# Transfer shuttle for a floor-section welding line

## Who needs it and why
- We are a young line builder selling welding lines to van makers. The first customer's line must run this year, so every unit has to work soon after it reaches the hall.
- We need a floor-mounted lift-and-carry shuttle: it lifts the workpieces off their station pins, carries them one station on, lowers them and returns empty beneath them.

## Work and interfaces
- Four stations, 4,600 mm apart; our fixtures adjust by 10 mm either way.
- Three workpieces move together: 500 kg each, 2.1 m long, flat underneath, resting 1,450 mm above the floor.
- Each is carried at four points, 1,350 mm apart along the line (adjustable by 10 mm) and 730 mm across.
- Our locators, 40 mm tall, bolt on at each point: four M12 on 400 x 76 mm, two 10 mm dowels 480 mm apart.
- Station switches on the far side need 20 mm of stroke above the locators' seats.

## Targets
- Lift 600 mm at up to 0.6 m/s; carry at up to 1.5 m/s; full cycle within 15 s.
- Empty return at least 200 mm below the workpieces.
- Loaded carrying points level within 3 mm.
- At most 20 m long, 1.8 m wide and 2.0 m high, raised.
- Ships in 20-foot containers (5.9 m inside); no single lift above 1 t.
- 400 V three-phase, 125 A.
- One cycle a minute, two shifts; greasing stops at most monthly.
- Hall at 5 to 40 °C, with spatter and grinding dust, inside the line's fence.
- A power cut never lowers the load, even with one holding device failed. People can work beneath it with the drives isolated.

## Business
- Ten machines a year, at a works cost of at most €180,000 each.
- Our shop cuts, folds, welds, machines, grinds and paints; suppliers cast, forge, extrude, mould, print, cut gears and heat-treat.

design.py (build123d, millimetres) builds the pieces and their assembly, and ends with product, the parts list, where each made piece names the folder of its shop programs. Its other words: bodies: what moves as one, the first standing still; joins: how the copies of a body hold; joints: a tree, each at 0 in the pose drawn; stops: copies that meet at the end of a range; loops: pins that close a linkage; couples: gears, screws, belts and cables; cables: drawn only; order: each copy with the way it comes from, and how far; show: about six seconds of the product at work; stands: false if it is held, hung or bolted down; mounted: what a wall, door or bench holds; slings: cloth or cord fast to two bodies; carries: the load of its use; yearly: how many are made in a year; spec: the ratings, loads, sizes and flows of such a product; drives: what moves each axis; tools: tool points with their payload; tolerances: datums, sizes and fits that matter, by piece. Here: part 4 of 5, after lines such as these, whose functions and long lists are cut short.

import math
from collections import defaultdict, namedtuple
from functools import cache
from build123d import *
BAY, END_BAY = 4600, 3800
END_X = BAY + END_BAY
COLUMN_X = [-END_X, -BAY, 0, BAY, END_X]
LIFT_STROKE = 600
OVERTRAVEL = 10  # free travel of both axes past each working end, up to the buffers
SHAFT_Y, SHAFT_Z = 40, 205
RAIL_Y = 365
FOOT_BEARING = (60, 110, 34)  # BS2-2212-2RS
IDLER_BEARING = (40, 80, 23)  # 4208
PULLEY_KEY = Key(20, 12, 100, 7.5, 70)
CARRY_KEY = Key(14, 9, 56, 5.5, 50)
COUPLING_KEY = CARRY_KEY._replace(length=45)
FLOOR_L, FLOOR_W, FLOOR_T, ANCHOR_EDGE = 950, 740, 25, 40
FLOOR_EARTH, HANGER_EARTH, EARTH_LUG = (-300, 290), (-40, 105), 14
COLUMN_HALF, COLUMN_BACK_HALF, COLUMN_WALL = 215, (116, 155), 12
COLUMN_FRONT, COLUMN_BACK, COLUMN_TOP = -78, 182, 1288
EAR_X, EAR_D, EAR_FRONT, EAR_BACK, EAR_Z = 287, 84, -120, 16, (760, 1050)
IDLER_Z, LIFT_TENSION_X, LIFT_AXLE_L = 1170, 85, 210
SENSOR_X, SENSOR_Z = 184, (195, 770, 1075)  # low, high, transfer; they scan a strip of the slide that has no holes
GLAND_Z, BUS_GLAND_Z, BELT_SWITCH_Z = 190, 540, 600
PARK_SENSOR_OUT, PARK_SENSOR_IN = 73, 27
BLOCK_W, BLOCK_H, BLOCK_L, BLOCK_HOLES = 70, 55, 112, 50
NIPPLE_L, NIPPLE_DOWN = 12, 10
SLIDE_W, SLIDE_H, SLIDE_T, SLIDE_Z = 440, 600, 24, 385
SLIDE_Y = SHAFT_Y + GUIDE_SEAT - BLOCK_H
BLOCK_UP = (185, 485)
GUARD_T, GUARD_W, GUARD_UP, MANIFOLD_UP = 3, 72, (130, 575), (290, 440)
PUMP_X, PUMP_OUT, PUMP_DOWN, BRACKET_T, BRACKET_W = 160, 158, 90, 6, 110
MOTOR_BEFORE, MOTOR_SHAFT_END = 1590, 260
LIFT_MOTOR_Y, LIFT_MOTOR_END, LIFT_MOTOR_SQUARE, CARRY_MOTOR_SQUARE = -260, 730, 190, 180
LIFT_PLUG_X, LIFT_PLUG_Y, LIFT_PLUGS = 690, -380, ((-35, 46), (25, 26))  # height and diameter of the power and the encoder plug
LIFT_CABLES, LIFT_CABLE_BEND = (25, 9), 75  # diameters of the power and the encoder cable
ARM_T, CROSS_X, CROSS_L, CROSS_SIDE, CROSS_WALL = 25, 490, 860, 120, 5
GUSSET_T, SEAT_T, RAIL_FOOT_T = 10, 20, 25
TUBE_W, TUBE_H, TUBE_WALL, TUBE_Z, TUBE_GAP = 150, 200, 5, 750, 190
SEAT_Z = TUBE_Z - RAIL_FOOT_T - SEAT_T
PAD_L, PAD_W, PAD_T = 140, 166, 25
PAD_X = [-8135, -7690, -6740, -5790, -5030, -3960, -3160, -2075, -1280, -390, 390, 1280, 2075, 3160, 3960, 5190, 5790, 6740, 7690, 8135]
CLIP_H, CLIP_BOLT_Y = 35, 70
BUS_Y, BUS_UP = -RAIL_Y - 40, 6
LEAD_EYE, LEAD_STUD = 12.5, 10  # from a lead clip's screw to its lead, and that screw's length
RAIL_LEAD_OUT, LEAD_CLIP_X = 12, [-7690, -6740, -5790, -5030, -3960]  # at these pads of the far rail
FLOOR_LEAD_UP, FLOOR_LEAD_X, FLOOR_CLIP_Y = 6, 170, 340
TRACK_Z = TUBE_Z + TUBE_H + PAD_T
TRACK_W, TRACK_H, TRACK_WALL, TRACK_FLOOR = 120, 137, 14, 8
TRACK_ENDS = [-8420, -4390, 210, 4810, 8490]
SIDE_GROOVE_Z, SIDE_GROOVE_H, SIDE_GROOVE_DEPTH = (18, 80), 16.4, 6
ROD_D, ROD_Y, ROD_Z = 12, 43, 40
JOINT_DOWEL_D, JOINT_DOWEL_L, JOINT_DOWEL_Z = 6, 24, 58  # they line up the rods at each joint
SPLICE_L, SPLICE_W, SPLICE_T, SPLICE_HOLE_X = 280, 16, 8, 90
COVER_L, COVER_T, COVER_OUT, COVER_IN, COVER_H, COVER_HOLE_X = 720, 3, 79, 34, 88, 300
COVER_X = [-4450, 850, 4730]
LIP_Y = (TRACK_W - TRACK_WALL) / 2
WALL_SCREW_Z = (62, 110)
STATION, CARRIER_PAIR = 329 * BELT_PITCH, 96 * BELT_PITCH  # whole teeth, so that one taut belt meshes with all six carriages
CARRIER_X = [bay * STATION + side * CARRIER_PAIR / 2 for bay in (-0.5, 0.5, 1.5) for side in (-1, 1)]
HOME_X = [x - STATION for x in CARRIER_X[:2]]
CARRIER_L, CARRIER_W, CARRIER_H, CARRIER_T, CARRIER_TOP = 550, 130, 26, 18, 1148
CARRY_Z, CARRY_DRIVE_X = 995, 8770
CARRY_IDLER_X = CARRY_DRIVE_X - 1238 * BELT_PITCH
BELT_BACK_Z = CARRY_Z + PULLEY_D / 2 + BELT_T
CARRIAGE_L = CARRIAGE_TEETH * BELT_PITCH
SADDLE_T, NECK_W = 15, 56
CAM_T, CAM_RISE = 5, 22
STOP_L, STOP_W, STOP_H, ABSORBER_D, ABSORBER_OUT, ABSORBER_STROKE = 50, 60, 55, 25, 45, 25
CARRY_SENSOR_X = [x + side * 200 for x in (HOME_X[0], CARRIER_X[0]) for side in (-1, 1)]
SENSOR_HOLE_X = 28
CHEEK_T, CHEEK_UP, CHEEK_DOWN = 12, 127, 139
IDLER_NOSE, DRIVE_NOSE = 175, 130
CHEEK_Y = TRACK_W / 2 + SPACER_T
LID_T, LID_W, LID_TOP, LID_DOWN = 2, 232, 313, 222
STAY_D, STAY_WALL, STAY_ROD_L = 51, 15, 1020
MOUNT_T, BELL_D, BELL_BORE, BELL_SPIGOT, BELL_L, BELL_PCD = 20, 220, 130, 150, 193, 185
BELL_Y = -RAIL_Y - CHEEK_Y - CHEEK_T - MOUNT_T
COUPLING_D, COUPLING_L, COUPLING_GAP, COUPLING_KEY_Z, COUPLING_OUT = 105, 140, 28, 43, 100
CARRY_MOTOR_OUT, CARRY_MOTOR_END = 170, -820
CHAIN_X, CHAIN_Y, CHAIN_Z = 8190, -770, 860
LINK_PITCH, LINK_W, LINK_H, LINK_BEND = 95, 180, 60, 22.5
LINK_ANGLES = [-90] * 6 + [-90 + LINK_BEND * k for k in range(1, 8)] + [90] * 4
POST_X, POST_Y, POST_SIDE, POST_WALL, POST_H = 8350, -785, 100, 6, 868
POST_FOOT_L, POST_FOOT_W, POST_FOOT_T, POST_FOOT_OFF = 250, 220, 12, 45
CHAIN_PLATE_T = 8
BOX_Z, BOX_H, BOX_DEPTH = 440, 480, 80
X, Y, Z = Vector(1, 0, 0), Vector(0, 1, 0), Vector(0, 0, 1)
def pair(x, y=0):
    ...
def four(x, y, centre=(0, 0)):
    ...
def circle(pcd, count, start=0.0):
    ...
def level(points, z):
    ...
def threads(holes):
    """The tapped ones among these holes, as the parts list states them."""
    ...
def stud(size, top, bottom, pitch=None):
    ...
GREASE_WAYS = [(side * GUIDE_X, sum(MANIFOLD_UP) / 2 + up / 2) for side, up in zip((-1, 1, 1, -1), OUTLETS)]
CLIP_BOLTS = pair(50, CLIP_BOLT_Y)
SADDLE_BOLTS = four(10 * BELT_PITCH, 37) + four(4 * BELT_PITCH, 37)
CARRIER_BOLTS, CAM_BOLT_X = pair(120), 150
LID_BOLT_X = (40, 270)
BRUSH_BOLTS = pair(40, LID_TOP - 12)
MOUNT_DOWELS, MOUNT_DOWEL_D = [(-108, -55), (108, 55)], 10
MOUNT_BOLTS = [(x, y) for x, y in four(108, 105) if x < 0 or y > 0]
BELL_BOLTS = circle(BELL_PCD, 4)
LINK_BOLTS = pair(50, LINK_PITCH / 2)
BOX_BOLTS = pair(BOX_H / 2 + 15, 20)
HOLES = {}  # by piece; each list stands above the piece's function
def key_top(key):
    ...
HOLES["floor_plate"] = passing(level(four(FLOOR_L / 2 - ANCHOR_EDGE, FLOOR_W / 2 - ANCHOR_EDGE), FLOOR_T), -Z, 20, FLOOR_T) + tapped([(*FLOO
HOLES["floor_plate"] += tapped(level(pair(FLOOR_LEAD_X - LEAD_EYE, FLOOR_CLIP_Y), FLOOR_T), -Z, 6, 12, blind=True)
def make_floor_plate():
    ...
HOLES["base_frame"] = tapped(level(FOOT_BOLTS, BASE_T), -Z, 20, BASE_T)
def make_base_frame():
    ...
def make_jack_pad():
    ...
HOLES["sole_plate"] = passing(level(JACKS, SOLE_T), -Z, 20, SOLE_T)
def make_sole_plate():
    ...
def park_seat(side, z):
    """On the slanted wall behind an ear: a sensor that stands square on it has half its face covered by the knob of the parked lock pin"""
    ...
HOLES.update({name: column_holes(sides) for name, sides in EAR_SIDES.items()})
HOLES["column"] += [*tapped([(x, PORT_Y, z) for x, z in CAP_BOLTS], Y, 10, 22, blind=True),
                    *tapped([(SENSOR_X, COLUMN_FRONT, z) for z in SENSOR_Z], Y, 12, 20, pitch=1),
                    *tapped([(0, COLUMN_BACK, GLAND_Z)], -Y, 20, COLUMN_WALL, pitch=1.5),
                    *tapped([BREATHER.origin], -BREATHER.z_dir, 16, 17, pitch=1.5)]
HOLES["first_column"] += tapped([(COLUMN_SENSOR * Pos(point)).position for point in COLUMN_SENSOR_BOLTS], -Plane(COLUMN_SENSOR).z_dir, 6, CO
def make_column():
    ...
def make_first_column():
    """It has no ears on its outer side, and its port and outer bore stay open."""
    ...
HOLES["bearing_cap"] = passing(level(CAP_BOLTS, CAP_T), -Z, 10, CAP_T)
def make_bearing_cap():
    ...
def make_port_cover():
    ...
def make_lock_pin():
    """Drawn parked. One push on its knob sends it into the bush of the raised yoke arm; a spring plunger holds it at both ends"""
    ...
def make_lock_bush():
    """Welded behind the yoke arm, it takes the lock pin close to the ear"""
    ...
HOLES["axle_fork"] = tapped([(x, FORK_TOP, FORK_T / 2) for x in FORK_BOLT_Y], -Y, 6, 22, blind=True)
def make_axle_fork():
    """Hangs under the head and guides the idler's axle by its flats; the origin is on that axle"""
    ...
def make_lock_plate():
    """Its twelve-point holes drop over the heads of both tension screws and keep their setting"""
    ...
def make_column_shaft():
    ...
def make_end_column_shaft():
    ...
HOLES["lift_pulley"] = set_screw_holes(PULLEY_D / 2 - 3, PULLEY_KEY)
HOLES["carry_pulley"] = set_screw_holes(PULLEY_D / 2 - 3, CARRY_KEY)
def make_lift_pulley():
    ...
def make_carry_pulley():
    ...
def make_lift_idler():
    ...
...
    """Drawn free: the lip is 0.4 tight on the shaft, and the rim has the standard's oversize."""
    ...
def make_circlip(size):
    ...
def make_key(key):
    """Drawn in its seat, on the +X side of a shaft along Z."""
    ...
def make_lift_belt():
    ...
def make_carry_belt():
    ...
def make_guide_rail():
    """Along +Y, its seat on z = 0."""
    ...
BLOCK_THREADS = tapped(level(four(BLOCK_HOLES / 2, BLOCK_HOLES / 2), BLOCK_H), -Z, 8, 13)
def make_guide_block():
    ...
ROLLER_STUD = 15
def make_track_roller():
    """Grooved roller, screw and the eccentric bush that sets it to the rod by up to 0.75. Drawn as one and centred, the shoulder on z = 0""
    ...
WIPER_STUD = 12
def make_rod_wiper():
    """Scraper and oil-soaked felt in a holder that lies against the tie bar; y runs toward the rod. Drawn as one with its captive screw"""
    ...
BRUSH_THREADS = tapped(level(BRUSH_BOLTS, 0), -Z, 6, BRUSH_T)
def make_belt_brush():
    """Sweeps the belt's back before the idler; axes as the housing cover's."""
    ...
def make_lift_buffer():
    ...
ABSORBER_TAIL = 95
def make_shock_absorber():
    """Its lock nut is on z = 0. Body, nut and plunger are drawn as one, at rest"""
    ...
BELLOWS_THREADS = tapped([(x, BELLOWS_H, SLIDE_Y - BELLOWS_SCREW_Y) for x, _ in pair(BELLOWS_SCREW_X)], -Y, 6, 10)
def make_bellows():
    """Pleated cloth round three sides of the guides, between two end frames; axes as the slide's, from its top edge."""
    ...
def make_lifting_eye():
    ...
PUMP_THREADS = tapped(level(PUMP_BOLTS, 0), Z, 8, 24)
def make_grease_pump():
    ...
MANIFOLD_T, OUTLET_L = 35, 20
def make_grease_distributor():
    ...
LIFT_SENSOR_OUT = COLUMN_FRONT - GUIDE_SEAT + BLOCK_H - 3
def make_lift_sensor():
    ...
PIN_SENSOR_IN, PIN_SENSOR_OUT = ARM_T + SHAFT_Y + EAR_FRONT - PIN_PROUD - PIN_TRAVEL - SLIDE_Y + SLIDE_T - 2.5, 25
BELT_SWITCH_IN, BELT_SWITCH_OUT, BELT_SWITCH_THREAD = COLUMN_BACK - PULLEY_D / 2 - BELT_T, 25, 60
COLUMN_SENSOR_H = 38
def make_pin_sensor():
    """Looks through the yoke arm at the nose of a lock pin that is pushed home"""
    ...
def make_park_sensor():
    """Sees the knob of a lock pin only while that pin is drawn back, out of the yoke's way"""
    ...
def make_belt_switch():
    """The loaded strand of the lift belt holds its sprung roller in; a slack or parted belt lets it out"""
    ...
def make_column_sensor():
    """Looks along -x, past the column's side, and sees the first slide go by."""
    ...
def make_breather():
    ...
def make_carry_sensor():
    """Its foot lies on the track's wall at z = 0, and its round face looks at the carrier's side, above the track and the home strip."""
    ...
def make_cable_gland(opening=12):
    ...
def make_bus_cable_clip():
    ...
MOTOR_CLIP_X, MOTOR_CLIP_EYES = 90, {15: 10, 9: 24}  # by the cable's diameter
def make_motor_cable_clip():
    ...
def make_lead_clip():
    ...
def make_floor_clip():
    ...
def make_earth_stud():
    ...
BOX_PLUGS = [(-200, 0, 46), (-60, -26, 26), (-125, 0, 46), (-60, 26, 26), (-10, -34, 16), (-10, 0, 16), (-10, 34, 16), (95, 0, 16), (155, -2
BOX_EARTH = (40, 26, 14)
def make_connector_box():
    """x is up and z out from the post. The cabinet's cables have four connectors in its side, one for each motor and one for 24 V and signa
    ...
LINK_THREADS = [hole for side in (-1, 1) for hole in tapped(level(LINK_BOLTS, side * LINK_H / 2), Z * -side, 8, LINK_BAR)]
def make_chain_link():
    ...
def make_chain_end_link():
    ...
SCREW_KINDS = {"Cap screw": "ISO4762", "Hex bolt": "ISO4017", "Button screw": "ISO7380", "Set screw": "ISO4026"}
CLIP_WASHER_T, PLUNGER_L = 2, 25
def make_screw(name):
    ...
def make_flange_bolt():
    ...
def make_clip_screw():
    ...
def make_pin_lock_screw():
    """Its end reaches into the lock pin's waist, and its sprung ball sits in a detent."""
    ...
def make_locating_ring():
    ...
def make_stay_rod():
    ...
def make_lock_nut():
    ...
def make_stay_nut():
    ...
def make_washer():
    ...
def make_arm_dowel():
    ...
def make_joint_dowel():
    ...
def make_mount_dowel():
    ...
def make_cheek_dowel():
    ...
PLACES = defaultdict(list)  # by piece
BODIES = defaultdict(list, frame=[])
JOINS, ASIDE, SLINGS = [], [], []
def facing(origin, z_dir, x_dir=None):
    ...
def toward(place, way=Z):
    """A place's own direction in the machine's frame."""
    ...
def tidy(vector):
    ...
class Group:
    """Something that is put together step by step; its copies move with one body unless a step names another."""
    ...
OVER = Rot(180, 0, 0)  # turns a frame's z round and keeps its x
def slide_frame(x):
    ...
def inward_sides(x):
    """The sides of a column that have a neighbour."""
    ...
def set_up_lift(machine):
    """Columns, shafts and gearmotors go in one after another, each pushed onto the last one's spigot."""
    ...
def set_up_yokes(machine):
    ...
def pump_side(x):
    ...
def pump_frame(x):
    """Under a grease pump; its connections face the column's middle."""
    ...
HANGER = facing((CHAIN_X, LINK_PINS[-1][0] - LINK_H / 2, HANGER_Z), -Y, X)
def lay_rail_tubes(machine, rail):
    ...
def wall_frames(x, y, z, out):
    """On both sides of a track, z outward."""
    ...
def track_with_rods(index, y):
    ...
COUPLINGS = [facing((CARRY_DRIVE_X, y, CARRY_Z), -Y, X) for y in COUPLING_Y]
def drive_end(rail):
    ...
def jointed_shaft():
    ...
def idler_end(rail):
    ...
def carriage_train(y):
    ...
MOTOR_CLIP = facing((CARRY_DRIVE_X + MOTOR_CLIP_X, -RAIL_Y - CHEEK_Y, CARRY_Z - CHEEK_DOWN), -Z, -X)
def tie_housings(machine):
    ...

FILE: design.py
def hang_carry_drive(machine):
    group, face = Group("coupling housing", "beam"), facing((CARRY_DRIVE_X, BELL_Y, CARRY_Z), -Y, X)
    group.put("Gear mount", face * Pos(0, 0, -MOUNT_T))
    group.put("Coupling housing", face)
    group.screw("Cap screw M12x30", face * OVER, BELL_BOLTS, MOUNT_T - 12.5)
    machine.mount(group, -Y)
    machine.put("Mount dowel", *[face * Pos(*point, 1 - MOUNT_T - CHEEK_T) for point in MOUNT_DOWELS], travel=40, body="beam", join=("Drive cheek-3", "press"))
    machine.screw("Hex bolt M12x35", face, MOUNT_BOLTS, 0, "beam")
    tie_housings(machine)
    drive, output = Group("carry drive", "cross shaft"), facing((CARRY_DRIVE_X, BELL_Y - BELL_L, CARRY_Z), Y, X)
    drive.unit(("Carry gearmotor", Pos(output.position), "beam"), ("Carry gear output", output, "cross shaft"), way=Z)
    drive.put("Coupling key", output * Pos(0, 0, COUPLING_OUT - COUPLING_KEY_Z), way=X)
    machine.mount(drive, -Y)
    machine.screw("Hex bolt M12x35", face, BELL_BOLTS, BELL_L + GEAR_FLANGE, "beam")
    for coupling in COUPLINGS:
        for z, _ in pair(COUPLING_KEY_Z):
            machine.set_screw(20, coupling * Pos(0, 0, z), key_top(COUPLING_KEY), "cross shaft", BELL_D / 2)
    machine.put("Motor cable clip", MOTOR_CLIP, travel=20, body="beam", join=("Drive cheek-3", "clamp"))


def lay_track(machine, rail):
    y = rail * RAIL_Y
    machine.mount(drive_end(rail), path=[[0, rail * 80, 0], [0, 0, 900]])
    if rail > 0:
        machine.mount(jointed_shaft(), path=[[0, -70, 0], [400, 0, 0]])
    off_the_dowels = [-JOINT_DOWEL_L, 0, 0]
    for index in (2, 1):
        machine.mount(track_with_rods(index, y), path=[off_the_dowels, [0, 0, 750]])
    machine.mount(carriage_train(y), -X, CARRIER_X[-1] - TRACK_ENDS[1] + CARRIAGE_L)  # each roller is set to the rods at the track's mouth
    machine.mount(idler_end(rail), path=[off_the_dowels, [0, rail * 300, 0]])
    for side in (-1, 1):
        clips = [facing((x, y, TRACK_Z), Z, X * side) for x in PAD_X]
        machine.put("Track clip", *clips, way=Y * side, travel=30, body="beam")
        machine.put("Clip screw", *[clip * Pos(*point, CLIP_H) for clip in clips for point in CLIP_BOLTS], travel=56, body="beam")
    splices = [frame for x, z in SPLICES for frame in wall_frames(x, y, TRACK_Z + z, TRACK_W / 2 - SIDE_GROOVE_DEPTH)]
    machine.put("Splice bar", *splices, travel=30, body="beam")
    machine.screw("Button screw M6x16", splices, pair(SPLICE_HOLE_X), SPLICE_T, "beam")
    machine.thread("Carry belt", facing((CARRY_IDLER_X, y, CARRY_Z), Y, X), "beam")
    saddles = [Pos(x, y, BELT_BACK_Z) for x in CARRIER_X]  # they shut the beds once the belt lies in them
    machine.put("Saddle", *saddles, body="carriers")
    machine.screw("Cap screw M8x30", saddles, SADDLE_BOLTS, SADDLE_T, "carriers")

def dress_track(machine, rail):
    y, top = rail * RAIL_Y, TRACK_Z + TRACK_H
    lids = [facing((x, y, CARRY_Z + CHEEK_UP + LID_T), -Z, way) for x, way in ((CARRY_IDLER_X - IDLER_NOSE - LID_T, Y), (CARRY_DRIVE_X + DRIVE_NOSE + LID_T, -Y))]
    brushed = Group("idler cover", "beam")
    brushed.put("Idler cover", lids[0])
    brushed.put("Belt brush", lids[0], way=Z)
    brushed.screw("Button screw M6x8", lids[0], BRUSH_BOLTS, LID_T)
    machine.mount(brushed, travel=250)
    machine.put("Housing cover", lids[1], way=Z, travel=250, body="beam")
    machine.screw("Button screw M6x12", [lid * OVER for lid in lids], [point for x in LID_BOLT_X for point in pair(CHEEK_Y + CHEEK_T / 2, -x - LID_T)], 0, "beam")
    covers = [facing((x, y + side * COVER_OUT, top + COVER_T), -Z, X * side) for x in COVER_X for side in (-1, 1)]
    machine.put("Track cover", *covers, way=Z, travel=100, body="beam")
    for side in (-1, 1):
        if side > 0 and rail > 0:
            machine.put("Home guard", *[facing((x, y + COVER_OUT + 3, top), Z, -X) for x in HOME_X], body="beam")
        else:
            machine.put("Home strip", *[facing((x, y + side * (CARRIER_W / 2 + COVER_IN) / 2, top), Z, X * side) for x in HOME_X], body="beam")
    for places, spread in ((COVER_X, COVER_HOLE_X), (HOME_X, CAM_BOLT_X)):
        machine.screw("Button screw M6x12", [Pos(x, y, top) for x in places], four(spread, LIP_Y), COVER_T, "beam")
    pads = [Pos(x, y, CARRIER_TOP) for x in CARRIER_X]
    machine.put("Carrier pad", *pads, body="carriers")
    machine.screw("Cap screw M10x30", pads, CARRIER_BOLTS, -11, "carriers")
    if rail > 0:
        cams = [pad * facing((0, CARRIER_W / 2, 0), Y, -X) for pad in pads]
        machine.put("Switch cam", *cams, body="carriers")
        machine.screw("Button screw M6x16", cams, pair(CAM_BOLT_X, -CARRIER_T / 2), CAM_T, "carriers")
        machine.put("Carry sensor", *CARRY_SENSORS, body="beam")
        machine.screw("Button screw M6x20", CARRY_SENSORS, pair(SENSOR_HOLE_X), 8, "beam", clear=80)
        machine.put("Lead clip", *[facing((x, RAIL_Y - PAD_W / 2, TUBE_Z + TUBE_H + PAD_T / 2), -Y, X) for x in LEAD_CLIP_X], travel=40, body="beam")


CARRY_SENSORS = [facing((x, RAIL_Y - TRACK_W / 2, TRACK_Z + WALL_SCREW_Z[1]), -Y, X) for x in CARRY_SENSOR_X]
CONNECTOR_BOX = facing((POST_X + POST_SIDE / 2, POST_Y, BOX_Z), X, Z)
# Two links at each end hang straight over the whole lift
BENDING_LINKS = range(2, len(LINK_ANGLES) - 2)
LINK_BODIES = [f"chain link {k + 1}" if k in BENDING_LINKS else "frame" if k < BENDING_LINKS[0] else "beam" for k in range(len(LINK_ANGLES))]
LINK_FRAMES = [Pos(CHAIN_X, *pin) * Rot(turn, 0, 0) for pin, turn in zip(LINK_PINS, LINK_ANGLES)]


def hang_chain(machine):
    group, arm = Group("chain post"), facing((CHAIN_X, CHAIN_Y - LINK_H / 2, CHAIN_Z - LINK_PITCH / 2), -Y, X)
    post = group.put("Chain post", facing((POST_X, POST_Y, POST_FOOT_T + POST_H / 2), X, Z))
    group.put("Post foot", Pos(POST_X + POST_FOOT_OFF, POST_Y, 0), way=-Z, join=(post, "weld"))
    group.put("Post cap", Pos(POST_X, POST_Y, POST_FOOT_T + POST_H), join=(post, "weld"))
    group.put("Chain arm", arm, way=-X, join=(post, "weld"))
    group.put("Connector box", CONNECTOR_BOX)
    group.screw("Button screw M6x12", CONNECTOR_BOX, BOX_BOLTS, 6)
    machine.mount(group, -Y)
    for k, (frame, body) in enumerate(zip(LINK_FRAMES, LINK_BODIES)):
        machine.thread("Chain link" if 0 < k < len(LINK_FRAMES) - 1 else "Chain end link", frame, body)
    for frame, body in ((arm, "frame"), (HANGER, "beam")):
        machine.screw("Cap screw M8x16", frame, [(x, 0) for x, _ in LINK_BOLTS], CHAIN_PLATE_T, body, clear=260)
    machine.put("Earth stud", HANGER * Pos(HANGER_EARTH) * OVER, travel=20, body="beam")


RAILS = (1, -1)  # far, near


def erect():
    machine = Group("shuttle")
    set_up_lift(machine)
    set_up_yokes(machine)
    for rail in RAILS:
        lay_rail_tubes(machine, rail)
    for rail in RAILS:
        lay_track(machine, rail)
    hang_carry_drive(machine)
    for rail in RAILS:
        dress_track(machine, rail)
    hang_chain(machine)
    return ASIDE + machine.steps


ORDER = erect()


# ---------------------------------------------------------------- Cables and hoses
def run(body, corners, radius):
    """Points along straight runs between these corners, each bend taken at this radius."""
    corners = [Vector(corner) for corner in corners]
    points = []
    for k, (a, b) in enumerate(zip(corners, corners[1:])):
        way = (b - a).normalized()
        start, end = a + way * (radius if k else 0), b - way * (radius if k < len(corners) - 2 else 0)
        stops = (start, end) if (end - start).dot(way) > 2 else [start if k == 0 else end if k == len(corners) - 2 else (a + b) / 2]
        points += [[body, tidy(point), tidy(way)] for point in stops]
    return points


def spot(frame, *point):
    return (frame * Pos(*point)).position


EARTH = len(BOX_PLUGS)


def socket(number):
    return spot(CONNECTOR_BOX, *[*BOX_PLUGS, BOX_EARTH][number][:2], BOX_DEPTH + 20)


def floor_run(number, lane, d):
    """From a socket down to the floor, and round the last column to a lane behind the line shaft."""
    start, x, y = socket(number), END_X + FLOOR_L / 2 + 30 + 26 * lane, FLOOR_W / 2 + 15 + 26 * lane
    drop, front = start.X + 75 + 26 * min(number // 2, 3.5), POST_Y + 310 - 26 * lane
    return [start, (drop, start.Y, start.Z), (drop, front, d / 2), (x, front, d / 2), (x, y, d / 2)]


def lift_motor_cable(number, motor_x, plug_z, d):
    corners, plug = floor_run(number, number + 1, d), Vector(motor_x + LIFT_PLUG_X, SHAFT_Y + LIFT_PLUG_Y, SHAFT_Z + plug_z)
    x = plug.X + 150 + plug_z
    return {"d": d, "finish": "dark grey rubber", "through": run("frame", [*corners, (x, corners[-1][1], d / 2), (x, plug.Y, d / 2), (x, plug.Y, plug.Z), plug], LIFT_CABLE_BEND)}


def lift_sensor_cable(k):
    across, up = circle(5.6, 3)[k]
    tail = Vector(END_X + SENSOR_X, SHAFT_Y + COLUMN_FRONT + 80 - LIFT_SENSOR_OUT, SHAFT_Z + SENSOR_Z[k])
    x, z, inside = END_X + across, SHAFT_Z + GLAND_Z + up, SHAFT_Y + 110 + 10 * k
    corners = floor_run(4 + k, k / 5, 4.5)
    lane, rise, back = corners[-1][1], END_X + 135 - 7 * k, SHAFT_Y + COLUMN_BACK + 34 + 6 * k
    climb = [(rise + 60, lane, 2.3), (rise, lane, FLOOR_T + 6), (rise, back, FLOOR_T + 6), (rise, back, z), (x, back, z)]
    return {"d": 4.5, "finish": "dark grey rubber",
            "through": run("frame", [*corners, *climb, (x, inside, z), (END_X + 110, inside, z), (tail.X, SHAFT_Y - 10, tail.Z), tail], 16)}


def through_chain(number, across):
    """From a socket up the post, over its cap and through every link."""
    start, tier = socket(number), (9, 8, 7, EARTH).index(number)
    x, top = start.X + 55 + 22 * tier, CHAIN_Z + 60 + 14 * tier
    rise = run("frame", [start, (x, start.Y, start.Z), (x, start.Y, top), (CHAIN_X + across, CHAIN_Y, top), (CHAIN_X + across, CHAIN_Y, CHAIN_Z)], 50)
    return rise + [[body, tidy(spot(frame, across, LINK_PITCH / 2, 0)), tidy(toward(frame, Y))] for frame, body in zip(LINK_FRAMES, LINK_BODIES)]


def carry_motor_cable(number, across, plug_y, d):
    plug = Vector(CARRY_DRIVE_X + CARRY_MOTOR_SQUARE / 2 + 30, BELL_Y - BELL_L - CARRY_MOTOR_OUT + plug_y, CARRY_Z - 420)
    x, (y, z), eye, out = CHAIN_X + across, LINK_PINS[-1], spot(MOTOR_CLIP, 0, 0, MOTOR_CLIP_EYES[d]), plug.X + 55
    corners = [(x, y, z), (x, y, eye.Z), (eye.X, y, eye.Z), (eye.X, BELL_Y - 60, eye.Z), (out, BELL_Y - BELL_L, eye.Z), (out, plug.Y, eye.Z), (out, plug.Y, plug.Z), plug]
    return {"d": d, "finish": "dark grey rubber", "through": through_chain(number, across) + run("beam", corners, 50)}


def pump_lead(x, outgoing):
    """From a pump's bus plug up to the floor of the near rail's tubes."""
    plug = spot(pump_frame(x), 24 if outgoing else -24, BRACKET_W / 2 + 12, 22)
    rise = x + (-25 if outgoing else 25)
    return [plug, (rise, plug.Y, plug.Z), (rise, BUS_Y, TUBE_Z + TUBE_WALL + BUS_UP)]


def bus_cables():
    """One bus line runs from the chain to each pump in turn, with a branch to each pin sensor, and on to the four carrier sensors."""
    x, (y, z) = CHAIN_X + 28, LINK_PINS[-1]
    last = pump_lead(END_X, False)
    runs = [through_chain(7, 28) + run("beam", [(x, y, z), (x, y, z + 50), (last[1][0], y, z + 50), *last[1::-1]], 25)]
    runs += [run("beam", pump_lead(b, True) + pump_lead(a, False)[::-1], 25) for a, b in zip(COLUMN_X, COLUMN_X[1:])]
    plugs = [spot(frame, 0, -4, 22) for frame in CARRY_SENSORS]
    first, over, deck, lane = pump_lead(-END_X, True), CROSS_X - END_X, SEAT_Z + SEAT_T + 10, RAIL_Y - PAD_W / 2 - RAIL_LEAD_OUT
    runs.append(run("beam", [*first[:2], (first[1][0], -lane + 40, deck), (over, -lane + 40, deck), (over, lane, deck), (over, lane, TUBE_Z + TUBE_H), (plugs[0].X, lane, TUBE_Z + TUBE_H), plugs[0]], 25))
    runs += [run("beam", [a, (a.X + 12, lane, TUBE_Z + TUBE_H), (b.X - 12, lane, TUBE_Z + TUBE_H), b], 25) for a, b in zip(plugs, plugs[1:])]
    for x in COLUMN_X:
        for side in inward_sides(x):
            plug, tee = spot(slide_frame(x), side * EAR_X, BUSH_UP, SLIDE_T + ARM_T + PIN_SENSOR_OUT), pump_lead(x, side < 0)
            runs.append(run("beam", [plug, (plug.X, plug.Y - 30, plug.Z), (tee[1][0], plug.Y - 30, plug.Z), *tee[1::-1]], 25))
    return [{"d": 7, "finish": "grey plastic", "through": points} for points in runs]


def floor_bus():
    """A second bus line runs behind the columns from one belt switch to the next, and ends at the first column's sensor."""
    start = floor_run(10, 6, 7)
    lane = start[-1][1]

    def lead(place, side):
        plug = spot(place, 0, 0, BELT_SWITCH_OUT)
        x, y = plug.X + side * FLOOR_LEAD_X, plug.Y + 23
        return [plug, (plug.X, y, plug.Z), (x, y, plug.Z), (x, y, FLOOR_T + FLOOR_LEAD_UP), (x, lane, FLOOR_T + FLOOR_LEAD_UP), (x + side * 90, lane, 3.5)]

    switches, sensor = PLACES["Belt switch"], spot(PLACES["Column sensor"][0], 36, 0, COLUMN_SENSOR_H / 2)
    plug, turn = map(Vector, lead(switches[0], -1)[:2])
    runs = [start + lead(switches[-1], 1)[::-1], *[lead(b, -1) + lead(a, 1)[::-1] for a, b in zip(switches, switches[1:])],
            [plug, turn, (sensor.X, turn.Y, turn.Z), (sensor.X, sensor.Y + 40, turn.Z), (sensor.X, sensor.Y + 40, sensor.Z), sensor]]
    return [{"d": 7, "finish": "grey plastic", "through": run("frame", corners, 22)} for corners in runs]


def park_bus(x):
    """A branch of that line enters the column under its belt switch and goes to each park sensor in turn, crossing behind the belt."""
    axis, sides = Pos(x, SHAFT_Y, SHAFT_Z), inward_sides(x)
    seats = [park_seat(side, z).location for side, heights in zip(sides, (EAR_Z, EAR_Z[::-1])) for z in heights]
    leads = [[spot(seat, 0, 0, -PARK_SENSOR_IN - beyond) for beyond in (0, 25)] for seat in seats]
    plug, lane, aside = COLUMN_BACK + BELT_SWITCH_OUT, COLUMN_BACK - COLUMN_WALL - 25, sides[0] * 110
    entry = [(0, plug, BELT_SWITCH_Z), (0, plug + 23, BELT_SWITCH_Z), (0, plug + 23, BUS_GLAND_Z), (0, lane, BUS_GLAND_Z), (aside, lane, BUS_GLAND_Z)]
    tail, turn = leads[0]
    runs = [[*entry, (turn.X, turn.Y, BUS_GLAND_Z), turn, tail]]
    for a, b in zip(leads, leads[1:]):
        crossing = level(pair(-aside, lane), EAR_Z[1]) if a[0].X * b[0].X < 0 else []
        runs.append([*a, *crossing, *b[::-1]])
    return [{"d": 7, "finish": "grey plastic", "through": run("frame", [spot(axis, *corner) for corner in corners], 22)} for corners in runs]


def grease_hose(x):
    outlet, inlet = spot(pump_frame(x), 0, BRACKET_W / 2 + 12, 22), spot(slide_frame(x), -SLIDE_W / 2 - GUARD_T - MANIFOLD_T / 2, MANIFOLD_UP[0] - 22, SLIDE_T / 2)
    turn, z = x + pump_side(x) * 60, SLIDE_Z - 30
    return {"d": 6, "finish": "grey plastic", "through": run("beam", [outlet, (turn, outlet.Y, outlet.Z), (turn, outlet.Y + 20, z), (turn, inlet.Y - 30, outlet.Z), (turn, inlet.Y, outlet.Z), (inlet.X, inlet.Y, z), inlet], 18)}


def grease_lines(x):
    """From each of the distributor's outlets across the slide, through it and into a guide block."""
    tip, front, reach = -SLIDE_W / 2 - GUARD_T - MANIFOLD_T - OUTLET_L, SLIDE_T + 14, BLOCK_L / 2 + NIPPLE_L
    for (across, up), fitting in zip(GREASE_WAYS, [BLOCK_UP[0] + reach] * 2 + [BLOCK_UP[1] - reach] * 2):
        corners = [(tip, up, SLIDE_T / 2), (tip - 13, up, SLIDE_T / 2), (tip - 13, up, front), (across, up, front), (across, up, -NIPPLE_DOWN), (across, fitting, -NIPPLE_DOWN)]
        yield {"d": 4, "finish": "grey plastic", "through": run("beam", [spot(slide_frame(x), *corner) for corner in corners], 12)}


def earth_wires():
    """One runs along the floor from plate to plate, one through the chain to the beam."""
    *floor, beam = [spot(place, 0, 0, EARTH_LUG) for place in PLACES["Earth stud"]]
    lead, edge = floor_run(EARTH, 5, 7)[:-1], FLOOR_L / 2 + 30
    runs = [run("frame", [*lead, (lead[-1][0], floor[-1].Y, floor[-1].Z), floor[-1]], 25)]
    for start, end, a, b in zip(COLUMN_X, COLUMN_X[1:], floor, floor[1:]):
        runs.append(run("frame", [a, (start + edge, a.Y, a.Z), (start + edge + 80, a.Y, 3.5), (end - edge - 80, a.Y, 3.5), (end - edge, a.Y, a.Z), b], 25))
    runs.append(through_chain(EARTH, HANGER_EARTH[0]) + [["beam", tidy(beam), tidy(Z)]])
    return [{"d": 7, "finish": "#7d9b2d plastic", "through": points} for points in runs]


MOTOR_X = [x - MOTOR_BEFORE for x in (BAY, 0)]


def copies(name, piece):
    return [place * piece for place in PLACES[name]]


if __name__ == "__main__":
    assembly = Compound(children=[
        *copies("Floor plate", make_floor_plate()),  # Floor plate
        *copies("Base frame", make_base_frame()),  # Base frame
        *copies("Motor plate", make_motor_plate()),  # Motor plate
        *copies("Jack pad", make_jack_pad()),  # Jack pad
        *copies("First column", make_first_column()),  # First column
        *copies("Column", make_column()),  # Column
        *copies("Bearing cap", make_bearing_cap()),  # Bearing cap
        *copies("Sole plate", make_sole_plate()),  # Sole plate
        *copies("Port cover", make_port_cover()),  # Port cover
        *copies("Lock pin", make_lock_pin()),  # Lock pin
        *copies("Column shaft", make_column_shaft()),  # Column shaft
        *copies("End column shaft", make_end_column_shaft()),  # End column shaft
        *copies("Near cross shaft", make_near_cross_shaft()),  # Near cross shaft
        *copies("Far cross shaft", make_far_cross_shaft()),  # Far cross shaft
        *copies("Lift pulley", make_lift_pulley()),  # Lift pulley
        *copies("Carry pulley", make_carry_pulley()),  # Carry pulley
        *copies("Lift idler", make_lift_idler()),  # Lift idler
        *copies("Carry idler", make_carry_idler()),  # Carry idler
        *copies("Pulley flange", make_pulley_flange()),  # Pulley flange
        *copies("Lift axle", make_lift_axle()),  # Lift axle
        *copies("Belt clamp", make_belt_clamp()),  # Belt clamp
        *copies("Stop block", make_stop_block()),  # Stop block
        *copies("Carry axle", make_carry_axle()),  # Carry axle
        *copies("Coupling hub", make_coupling_hub()),  # Coupling hub
        *copies("Toe clamp", make_toe_clamp()),  # Toe clamp
        *copies("End shaft tube", make_end_shaft_tube()),  # End shaft tube
        *copies("Long shaft tube", make_long_shaft_tube()),  # Long shaft tube
        *copies("Short shaft tube", make_short_shaft_tube()),  # Short shaft tube
        *copies("Slide", make_slide()),  # Slide
        *copies("Yoke arm", make_yoke_arm()),  # Yoke arm
        *copies("Cross tube", make_cross_tube()),  # Cross tube
        *copies("Gusset", make_gusset()),  # Gusset
        *copies("Rail seat", make_rail_seat()),  # Rail seat
        *copies("End seat", make_end_seat()),  # End seat
        *copies("End foot", make_end_foot()),  # End foot
        *copies("Rail foot", make_rail_foot()),  # Rail foot
        *copies("End rail tube", make_end_rail_tube()),  # End rail tube
        *copies("Middle rail tube", make_middle_rail_tube()),  # Middle rail tube
        *copies("Track pad", make_track_pad()),  # Track pad
        *copies("Cheek stay", make_cheek_stay()),  # Cheek stay
        *copies("Housing stay", make_housing_stay()),  # Housing stay
        *copies("Skirt", make_skirt()),  # Skirt
        *copies("Pump bracket", make_pump_bracket()),  # Pump bracket
        *copies("Chain post", make_chain_post()),  # Chain post
        *copies("Post foot", make_post_foot()),  # Post foot
        *copies("Post cap", make_post_cap()),  # Post cap
        *copies("Chain arm", make_chain_arm()),  # Chain arm
        *copies("Chain hanger", make_chain_hanger()),  # Chain hanger
        *copies("Short tie bar", make_short_tie_bar()),  # Short tie bar
        *copies("Long tie bar", make_long_tie_bar()),  # Long tie bar
        *copies("Skirt strip", make_skirt_strip()),  # Skirt strip
        *copies("Splice bar", make_splice_bar()),  # Splice bar
        *copies("Side guard", make_side_guard()),  # Side guard
        *copies("Bellows cap", make_bellows_cap()),  # Bellows cap
        *copies("Track cover", make_track_cover()),  # Track cover
        *copies("Housing cover", make_housing_cover()),  # Housing cover
        *copies("Idler cover", make_idler_cover()),  # Idler cover
        *copies("Home strip", make_home_strip()),  # Home strip
        *copies("Home guard", make_home_guard()),  # Home guard
        *copies("Switch cam", make_switch_cam()),  # Switch cam
        *copies("Lock plate", make_lock_plate()),  # Lock plate
        *copies("Belt skid", make_belt_skid()),  # Belt skid
        *copies("Idler cheek", make_idler_cheek()),  # Idler cheek
        *copies("Drive cheek", make_drive_cheek()),  # Drive cheek
        *copies("Tension plate", make_tension_plate()),  # Tension plate
        *copies("Idler track", make_idler_track()),  # Idler track
        *copies("Second track", make_second_track()),  # Second track
        *copies("Third track", make_third_track()),  # Third track
        *copies("Drive track", make_drive_track()),  # Drive track
        *copies("Track clip", make_track_clip()),  # Track clip
        *copies("Idler rod", make_idler_rod()),  # Idler rod
        *copies("Middle rod", make_middle_rod()),  # Middle rod
        *copies("Drive rod", make_drive_rod()),  # Drive rod
        *copies("Belt block", make_belt_block()),  # Belt block
        *copies("Carriage", make_carriage()),  # Carriage
        *copies("Saddle", make_saddle()),  # Saddle
        *copies("Cheek spacer", make_cheek_spacer()),  # Cheek spacer
        *copies("Gear mount", make_gear_mount()),  # Gear mount
        *copies("Coupling housing", make_coupling_housing()),  # Coupling housing
        *copies("Carrier pad", make_carrier_pad()),  # Carrier pad
        *copies("Middle cross shaft", make_middle_cross_shaft()),  # Middle cross shaft
        *copies("Lock bush", make_lock_bush()),  # Lock bush
        *copies("Axle fork", make_axle_fork()),  # Axle fork
        *copies("Nut plate", make_nut_plate()),  # Nut plate
        *copies("Striker", make_striker()),  # Striker
        *copies("Sliding seat", make_sliding_seat()),  # Sliding seat
        *copies("Seat bush", make_seat_bush()),  # Seat bush
        *copies("End liner", make_end_liner()),  # End liner
        *copies("Foot liner", make_foot_liner()),  # Foot liner
        *copies("Lift gearmotor", make_lift_gearmotor()),  # Lift gearmotor
        *copies("Lift gear output", make_lift_gear_output()),  # Lift gear output
        *copies("Carry gearmotor", make_carry_gearmotor()),  # Carry gearmotor
        *copies("Carry gear output", make_carry_gear_output()),  # Carry gear output
        *copies("Cardan joint", make_cardan_joint()),  # Cardan joint
        *copies("Slip joint", make_slip_joint()),  # Slip joint
        *copies("Foot bearing inner", make_foot_bearing_inner()),  # Foot bearing inner
        *copies("Foot bearing outer", make_foot_bearing_outer()),  # Foot bearing outer
        *copies("Idler bearing inner", make_idler_bearing_inner()),  # Idler bearing inner
        *copies("Idler bearing outer", make_idler_bearing_outer()),  # Idler bearing outer
        *copies("Flange bearing housing", make_flange_bearing_housing()),  # Flange bearing housing
        *copies("Flange bearing inner", make_flange_bearing_inner()),  # Flange bearing inner
        *copies("Shaft seal", make_shaft_seal()),  # Shaft seal
        *copies("Shaft circlip", make_circlip(FOOT_BEARING[0])),  # Shaft circlip
        *copies("Idler circlip", make_circlip(IDLER_BEARING[0])),  # Idler circlip
        *copies("Pulley key", make_key(PULLEY_KEY)),  # Pulley key
        *copies("Carry key", make_key(CARRY_KEY)),  # Carry key
        *copies("Lift belt", make_lift_belt()),  # Lift belt
        *copies("Carry belt", make_carry_belt()),  # Carry belt
        *copies("Guide rail", make_guide_rail()),  # Guide rail
        *copies("Guide block", make_guide_block()),  # Guide block
        *copies("Track roller", make_track_roller()),  # Track roller
        *copies("Lift buffer", make_lift_buffer()),  # Lift buffer
        *copies("Shock absorber", make_shock_absorber()),  # Shock absorber
        *copies("Bellows", make_bellows()),  # Bellows
        *copies("Lifting eye", make_lifting_eye()),  # Lifting eye
        *copies("Grease pump", make_grease_pump()),  # Grease pump
        *copies("Grease distributor", make_grease_distributor()),  # Grease distributor
        *copies("Lift sensor", make_lift_sensor()),  # Lift sensor
        *copies("Carry sensor", make_carry_sensor()),  # Carry sensor
        *copies("Cable gland", make_cable_gland()),  # Cable gland
        *copies("Bus cable clip", make_bus_cable_clip()),  # Bus cable clip
        *copies("Motor cable clip", make_motor_cable_clip()),  # Motor cable clip
        *copies("Lead clip", make_lead_clip()),  # Lead clip
        *copies("Floor clip", make_floor_clip()),  # Floor clip
        *copies("Earth stud", make_earth_stud()),  # Earth stud
        *copies("Connector box", make_connector_box()),  # Connector box
        *copies("Chain link", make_chain_link()),  # Chain link
        *copies("Chain end link", make_chain_end_link()),  # Chain end link
        *copies("Lock nut", make_lock_nut()),  # Lock nut
        *copies("Washer", make_washer()),  # Washer
        *copies("Arm dowel", make_arm_dowel()),  # Arm dowel
        *copies("Joint dowel", make_joint_dowel()),  # Joint dowel
        *copies("Cheek dowel", make_cheek_dowel()),  # Cheek dowel
        *copies("Stay rod", make_stay_rod()),  # Stay rod
        *copies("Stay nut", make_stay_nut()),  # Stay nut
        *copies("Flange bolt", make_flange_bolt()),  # Flange bolt
        *copies("Pin lock screw", make_pin_lock_screw()),  # Pin lock screw
        *copies("Jaw coupling", make_jaw_coupling()),  # Jaw coupling
        *copies("Locking assembly", make_locking_assembly()),  # Locking assembly
        *copies("Locating ring", make_locating_ring()),  # Locating ring
        *copies("Rod wiper", make_rod_wiper()),  # Rod wiper
        *copies("Belt brush", make_belt_brush()),  # Belt brush
        *copies("Belt switch", make_belt_switch()),  # Belt switch
        *copies("Pin sensor", make_pin_sensor()),  # Pin sensor
        *copies("Park sensor", make_park_sensor()),  # Park sensor
        *copies("Bus gland", make_cable_gland(7)),  # Bus gland
        *copies("Column sensor", make_column_sensor()),  # Column sensor
        *copies("Breather", make_breather()),  # Breather
        *copies("Mount dowel", make_mount_dowel()),  # Mount dowel
        *copies("Clip screw", make_clip_screw()),  # Clip screw
        *copies("Coupling key", make_key(COUPLING_KEY)),  # Coupling key
        *copies("Button screw M6x8", make_screw("Button screw M6x8")),  # Button screw M6x8
        *copies("Cap screw M8x40", make_screw("Cap screw M8x40")),  # Cap screw M8x40
        *copies("Cap screw M10x70", make_screw("Cap screw M10x70")),  # Cap screw M10x70

        *copies("Cap screw M10x80", make_screw("Cap screw M10x80")),  # Cap screw M10x80
        *copies("Set screw M8x20", make_screw("Set screw M8x20")),  # Set screw M8x20
        *copies("Cap screw M10x30", make_screw("Cap screw M10x30")),  # Cap screw M10x30
        *copies("Set screw M8x30", make_screw("Set screw M8x30")),  # Set screw M8x30
        *copies("Hex bolt M16x200", make_screw("Hex bolt M16x200")),  # Hex bolt M16x200
        *copies("Cap screw M8x30", make_screw("Cap screw M8x30")),  # Cap screw M8x30
        *copies("Cap screw M10x110", make_screw("Cap screw M10x110")),  # Cap screw M10x110
        *copies("Cap screw M8x25", make_screw("Cap screw M8x25")),  # Cap screw M8x25
        *copies("Button screw M6x16", make_screw("Button screw M6x16")),  # Button screw M6x16
        *copies("Cap screw M6x50", make_screw("Cap screw M6x50")),  # Cap screw M6x50
        *copies("Button screw M6x12", make_screw("Button screw M6x12")),  # Button screw M6x12
        *copies("Hex bolt M16x100", make_screw("Hex bolt M16x100")),  # Hex bolt M16x100
        *copies("Hex bolt M20x80", make_screw("Hex bolt M20x80")),  # Hex bolt M20x80
        *copies("Hex bolt M14x35", make_screw("Hex bolt M14x35")),  # Hex bolt M14x35
        *copies("Hex bolt M10x25", make_screw("Hex bolt M10x25")),  # Hex bolt M10x25
        *copies("Cap screw M16x45", make_screw("Cap screw M16x45")),  # Cap screw M16x45
        *copies("Hex bolt M10x35", make_screw("Hex bolt M10x35")),  # Hex bolt M10x35
        *copies("Hex bolt M16x40", make_screw("Hex bolt M16x40")),  # Hex bolt M16x40
        *copies("Hex bolt M16x45", make_screw("Hex bolt M16x45")),  # Hex bolt M16x45
        *copies("Cap screw M12x60", make_screw("Cap screw M12x60")),  # Cap screw M12x60
        *copies("Button screw M6x20", make_screw("Button screw M6x20")),  # Button screw M6x20
        *copies("Set screw M8x10", make_screw("Set screw M8x10")),  # Set screw M8x10
        *copies("Cap screw M8x16", make_screw("Cap screw M8x16")),  # Cap screw M8x16
        *copies("Hex bolt M16x130", make_screw("Hex bolt M16x130")),  # Hex bolt M16x130
        *copies("Cap screw M12x30", make_screw("Cap screw M12x30")),  # Cap screw M12x30
        *copies("Hex bolt M12x35", make_screw("Hex bolt M12x35")),  # Hex bolt M12x35
    ])

S235, S355, C45, CRMO, AL, PROFILE = "mild steel S235", "structural steel S355", "steel C45", "alloy steel 42CrMo4", "aluminium 6061-T6", "aluminium 6063-T6"
GREY, DARK, GREEN, RED, PURPLE = "#98989c paint", "#6e6e72 paint", "#0c6414 paint", "#c80a0a paint", "#3c0a8c paint"
BLACK, ZINC, BRIGHT = "blackened steel", "zinc steel", "aluminium"
SCREW_FINISH = dict.fromkeys(("Hex bolt M20x80", "Hex bolt M16x100"), "#b9b98c paint")  # the bolts of the column feet
MADE = {
    (S235, DARK): ["Floor plate", "Base frame", "Motor plate"],
    (S235, "#7d5a28 paint"): ["Jack pad"],
    ("cast iron", GREEN): ["First column", "Column"],
    (C45, "#3c3c8c paint"): ["Bearing cap"],
    (S235, "#a5a070 paint"): ["Sole plate", "Port cover"],
    (CRMO, BLACK): ["Lock pin", "Column shaft", "End column shaft", "Near cross shaft", "Middle cross shaft", "Far cross shaft"],
    (C45, BLACK): ["Lift pulley", "Carry pulley", "Lift idler", "Carry idler", "Pulley flange", "Lift axle", "Belt clamp", "Stop block", "Striker"],
    (C45, "#1e6eb4 paint"): ["Carry axle"],
    (CRMO, ZINC): ["Coupling hub"],
    (C45, ZINC): ["Toe clamp"],
    (S355, GREY): ["End shaft tube", "Long shaft tube", "Short shaft tube", "Slide", "Yoke arm", "Cross tube", "Gusset", "Rail seat", "End seat", "End foot", "Rail foot",
                   "End rail tube", "Middle rail tube", "Track pad", "Cheek stay", "Housing stay", "Lock bush"],
    (S235, GREY): ["Skirt", "Pump bracket", "Chain post", "Post foot", "Post cap", "Chain arm", "Chain hanger", "Short tie bar", "Long tie bar"],
    (S235, GREEN): ["Skirt strip", "Splice bar"],
    (S235, "#d2690a paint"): ["Side guard"],
    (S235, "#2382b4 paint"): ["Bellows cap"],
    (S235, RED): ["Track cover"],
    (S235, "#00afaf paint"): ["Housing cover", "Idler cover"],
    (S235, ZINC): ["Home strip", "Home guard", "Switch cam", "Lock plate", "Axle fork", "Nut plate"],
    ("acetal (POM)", "black plastic"): ["Belt skid"],
    (S355, PURPLE): ["Idler cheek", "Drive cheek", "Tension plate"],
    (PROFILE, BRIGHT): ["Idler track", "Second track", "Third track", "Drive track", "Track clip"],
    ("hardened shaft steel", "steel"): ["Idler rod", "Middle rod", "Drive rod"],
    (AL, BRIGHT): ["Belt block", "Carriage", "Saddle", "Cheek spacer", "Gear mount", "Coupling housing"],
    (AL, GREEN): ["Carrier pad"],
}
SLIDING_SUPPORTS = {(S355, GREY): ["Sliding seat"], (C45, ZINC): ["Seat bush"], ("acetal (POM)", "grey plastic"): ["Foot liner", "End liner"]}


def made(name, material, finish):
    folder = name.lower().replace(" ", "_")
    planned = threads(HOLES.get(folder, []))
    return {"folder": folder, "material": material, "finish": finish, **({"threads": planned} if planned else {}), **({"set": True} if folder.endswith("_track") else {})}


def bought(name, material, finish, grams, **more):
    return {"bought": name, "material": material, "finish": finish, "grams": grams, **more}


LIFT_GEARMOTOR = "parallel-shaft helical gearbox 36:1 with force-cooled synchronous servo motor 400 V 23.6 kW, 75 Nm at 3000 rpm, 140 Nm brake, thermistor, safe multiturn encoder and fan 24 V 20 W"
CARRY_GEARMOTOR = "helical-bevel gearbox 7.2:1 with synchronous servo motor 400 V 5.5 kW, 36 Nm at 1450 rpm, 55 Nm brake, thermistor and safe multiturn encoder"
FOOT_BEARING_NAME, IDLER_BEARING_NAME = "sealed spherical roller bearing BS2-2212-2RS, 60 x 110 x 34, greased for life", "sealed double-row ball bearing 4208 C3, 40 x 80 x 23"
FLANGE_BEARING, CABLE_CHAIN = "piloted flange bearing unit UCFC210, bore 50", "cable chain 180 x 60, pitch 95, radius 230, with strain relief at both ends"
IDLER_JOINTS = [*[(f"lift idler {k + 1}", "frame", (x, SHAFT_Y, SHAFT_Z + IDLER_Z), X) for k, x in enumerate(COLUMN_X)],
                *[(f"carry idler {k + 1}", "beam", (CARRY_IDLER_X, rail * RAIL_Y, CARRY_Z), Y) for k, rail in enumerate(RAILS)]]

product = {
    "name": "Lift-and-carry transfer shuttle with five columns",
    "yearly": 10,
    "pieces": {
        **{name: made(name, *kind) for table in (MADE, SLIDING_SUPPORTS) for kind, names in table.items() for name in names},
        "Lift gearmotor": bought(LIFT_GEARMOTOR, "cast iron", "#d7412d paint", 185000),
        "Lift gear output": bought(LIFT_GEARMOTOR, "steel", "steel", 18000),
        "Carry gearmotor": bought(CARRY_GEARMOTOR, "cast iron", "#aa0a0a paint", 92000),
        "Carry gear output": bought(CARRY_GEARMOTOR, "steel", "steel", 9000),
        "Cardan joint": bought("universal joint with flange 180 and weld yoke 90, 4 kNm", S355, DARK, 10000),
        "Slip joint": bought("universal joint with flange 180 and splined slip yoke 90, travel 40, 4 kNm", S355, DARK, 15000),
        "Foot bearing inner": bought(FOOT_BEARING_NAME, "steel", "steel", 650),
        "Foot bearing outer": bought(FOOT_BEARING_NAME, "steel", "steel", 500),
        "Idler bearing inner": bought(IDLER_BEARING_NAME, "steel", "steel", 190),
        "Idler bearing outer": bought(IDLER_BEARING_NAME, "steel", "steel", 180),
        "Flange bearing housing": bought(FLANGE_BEARING, "cast iron", DARK, 1700),
        "Flange bearing inner": bought(FLANGE_BEARING, "steel", "steel", 800, threads=threads(UNIT_SET_SCREW)),
        "Shaft seal": bought("radial lip seal DIN 3760 60 x 80 x 8", "rubber NBR", "black rubber", 30),
        "Shaft circlip": bought("circlip DIN 471 60 x 2", "spring steel", BLACK, 13, flexible=True),
        "Idler circlip": bought("circlip DIN 471 40 x 1.75", "spring steel", BLACK, 6, flexible=True),
        "Pulley key": bought("parallel key DIN 6885 A 20 x 12 x 100", C45, "steel", 180),
        "Coupling key": bought("parallel key DIN 6885 A 14 x 9 x 45", C45, "steel", 41),
        "Jaw coupling": bought("backlash-free jaw coupling size 48, 525 Nm, bores 50 with keyways", "aluminium", BRIGHT, 2300, threads=threads(COUPLING_THREADS)),
        "Locking assembly": bought("self-centring keyless locking assembly 55 x 85 x 64, 4 kNm", "steel", "steel", 1500),
        "Locating ring": bought("shim ring DIN 988 90 x 110 x 2", "steel", "steel", 49),
        "Carry key": bought("parallel key DIN 6885 A 14 x 9 x 56", C45, "steel", 52),
        "Lift belt": bought("polyurethane timing belt HTD 14M-100 with steel cords", "TPU", "black rubber", 3100),
        "Carry belt": bought("polyurethane timing belt HTD 14M-55 with steel cords and fabric on both faces", "TPU", "#a0a0a0 plastic", 21000),
        "Guide rail": bought("profile guide rail size 35 x 1080", "steel", "steel", 6800),
        "Guide block": bought("ball guide block size 35 with wipers", "steel", "steel", 1450, threads=threads(BLOCK_THREADS)),
        "Track roller": bought("grooved track roller LFR5201-12 on eccentric bush with screw M8", "steel", "steel", 110, threads=stud(8, 0, ROLLER_STUD)),
        "Rod wiper": bought("wiper with oil felt for a 12 mm rod, with captive screw M6", "PA66", "black plastic", 30, threads=stud(6, 0, WIPER_STUD)),
        "Belt brush": bought("strip brush 55 wide with holder", "aluminium", "#b4b4c8 paint", 55, threads=threads(BRUSH_THREADS)),
        "Lift buffer": bought("polyurethane buffer 40 x 40 with stud M8", "TPU", "black rubber", 75, threads=stud(8, 0, -16)),
        "Shock absorber": bought("hydraulic shock absorber M25 x 1.5, stroke 25, 135 J", "steel", BLACK, 330, threads=stud(ABSORBER_D, 0, -ABSORBER_TAIL)),
        "Bellows": bought("pleated bellows of flame-resistant fabric with end frames", "fabric", "#0a8c8c plastic", 3500, threads=threads(BELLOWS_THREADS)),
        "Lifting eye": bought("lifting eye bolt DIN 580 M24", "steel", RED, 870, threads=stud(24, 0, -36)),
        "Grease pump": bought("electric grease pump 24 V 20 W with 2 l reservoir and bus plugs", "aluminium", GREY, 4500, threads=threads(PUMP_THREADS)),
        "Grease distributor": bought("progressive grease distributor with four outlets", "steel", "#b4af8c paint", 900),
        "Lift sensor": bought("inductive sensor M12 x 1, 24 V, range 4 mm, make and break outputs", "brass", "steel", 40, threads=stud(12, 0, LIFT_SENSOR_OUT - 80, 1)),
        "Pin sensor": bought("inductive safety sensor M12 x 1, 24 V, range 4 mm, with bus plug", "brass", "steel", 30, threads=stud(12, 0, -PIN_SENSOR_IN, 1)),
        "Park sensor": bought("inductive safety sensor M12 x 1, 100 long, non-flush, 24 V, range 8 mm, with bus plug", "brass", "steel", 50, threads=stud(12, 0, -PARK_SENSOR_IN, 1)),
        "Belt switch": bought("slack-belt safety switch M20 x 1.5 with roller plunger, 24 V, with bus plug", "brass", "steel", 180, threads=stud(20, 0, -BELT_SWITCH_THREAD, 1.5)),
        "Column sensor": bought("optical distance sensor 24 V with bus plug", "PBT-GF30", "black plastic", 110),
        "Breather": bought("breather plug M16 x 1.5", "brass", "#b4462d paint", 45, threads=stud(16, 0, -12, 1.5)),
        "Carry sensor": bought("inductive block sensor 24 V, shielded, range 8 mm, factor 1 on aluminium, with bus plug", "PBT-GF30", "#78787c plastic", 150),
        "Cable gland": bought("cable gland M20 x 1.5 with three-hole insert", "brass", "steel", 40, threads=stud(20, 0, -COLUMN_WALL, 1.5)),
        "Bus gland": bought("cable gland M20 x 1.5 for one 7 mm cable", "brass", "steel", 40, threads=stud(20, 0, -COLUMN_WALL, 1.5)),
        "Bus cable clip": bought("edge clip with cord grip, for a 5 mm wall", "PA66", "black plastic", 2, flexible=True),
        "Motor cable clip": bought("edge clip with two cord grips, for a 12 mm wall", "PA66", "black plastic", 4, flexible=True),
        "Lead clip": bought("cord grip for a 7 mm cable, 12 mm off its face, with captive screw M6", "PA66", "black plastic", 8, threads=stud(6, 0, -LEAD_STUD)),
        "Floor clip": bought("cord grip for a 7 mm cable, 6 mm off its face, with captive screw M6", "PA66", "black plastic", 7, threads=stud(6, 0, -LEAD_STUD)),
        "Earth stud": bought("earth stud M8 with terminal for 16 mm2", "brass", "steel", 40, threads=stud(8, 0, -8)),
        "Connector box": bought("connector box with eleven keyed sockets (two M40 for 70 A), four cabinet connectors, earth stud and two-channel emergency stop button", "aluminium", GREY, 5500),
        "Chain link": bought(CABLE_CHAIN, "PA6-GF30", "#8c8c90 plastic", 280),
        "Chain end link": bought(CABLE_CHAIN, "PA6-GF30", "#8c8c90 plastic", 320, threads=threads(LINK_THREADS)),
        "Lock nut": {"bought": "ISO4032 M16", "finish": ZINC},
        "Washer": {"bought": "ISO7089 M20", "finish": ZINC},
        "Arm dowel": {"bought": "ISO2338 16x40"},
        "Joint dowel": {"bought": "ISO2338 6x24"},
        "Cheek dowel": {"bought": "ISO2338 12x60"},
        "Stay rod": {"bought": f"ROD M20x{STAY_ROD_L}", "finish": ZINC},
        "Stay nut": {"bought": "ISO4032 M20", "finish": ZINC},
        "Flange bolt": bought("hexagon flange bolt DIN 6921 M12 x 25", "steel", ZINC, 46, threads=stud(12, 0, -25)),
        "Pin lock screw": bought("spring plunger M8 x 25 with ball", "steel", BLACK, 8, threads=stud(8, 0, -PLUNGER_L)),
        "Clip screw": bought("socket cap screw M8 x 55 with captive washer, ISO 10644", "steel", ZINC, 29, threads=stud(8, 0, CLIP_WASHER_T - 55)),
        "Mount dowel": {"bought": "ISO2338 10x30"},
        **{name: {"bought": name.replace(kind, standard), "finish": SCREW_FINISH.get(name, ZINC)} for name in PLACES for kind, standard in SCREW_KINDS.items() if name.startswith(kind)},
    },
    "bodies": dict(BODIES),
    "joins": JOINS,  # MAG fillet welds, made before painting; the shims that level feet, seats and tracks on site are left out
    "joints": [
        {"name": "lift", "type": "slide", "on": "frame", "moves": "beam", "at": [0, SLIDE_Y, SLIDE_Z + SLIDE_H / 2], "axis": [0, 0, 1], "range": [-OVERTRAVEL, LIFT_STROKE + OVERTRAVEL]},
        {"name": "carry", "type": "slide", "on": "beam", "moves": "carriers", "at": [STATION / 2, 0, TRACK_Z + ROD_Z], "axis": [1, 0, 0], "range": [-STATION - OVERTRAVEL, OVERTRAVEL]},
        {"name": "line shaft", "type": "hinge", "on": "frame", "moves": "line shaft", "at": [0, SHAFT_Y, SHAFT_Z], "axis": [1, 0, 0]},
        {"name": "cross shaft", "type": "hinge", "on": "beam", "moves": "cross shaft", "at": [CARRY_DRIVE_X, 0, CARRY_Z], "axis": [0, 1, 0]},
        *[{"name": name, "type": "hinge", "on": on, "moves": name, "at": at, "axis": tidy(axis)} for name, on, at, axis in IDLER_JOINTS],
        # The chain links' own stops, which limit its bend, are left out
        *[{"name": LINK_BODIES[k], "type": "hinge", "on": LINK_BODIES[k - 1], "moves": LINK_BODIES[k], "at": [CHAIN_X, *LINK_PINS[k]], "axis": [1, 0, 0]} for k in BENDING_LINKS],
    ],
    "loops": [{"between": [LINK_BODIES[BENDING_LINKS[-1]], "beam"], "at": [CHAIN_X, *LINK_PINS[BENDING_LINKS[-1] + 1]], "axis": [1, 0, 0]}],
    # No working stroke touches a stop. The safety controller reads the safe encoders and holds the speed under a ramp that is down to 0.2 m/s at each end
    # An overrun from there brings 80 J to each absorber, the drive's push included, and 55 J to each lower buffer; the guide rails reach 24 past a buffer's first touch
    "stops": [
        {"joint": "lift", "at": -OVERTRAVEL, "between": ["Lift buffer-10", "Column-2"]},
        {"joint": "lift", "at": LIFT_STROKE + OVERTRAVEL, "between": ["Lift buffer-12", "Column-2"]},
        {"joint": "carry", "at": OVERTRAVEL, "between": ["Striker-2", "Shock absorber-1"]},
        {"joint": "carry", "at": -STATION - OVERTRAVEL, "between": ["Striker-1", "Shock absorber-2"]},
    ],
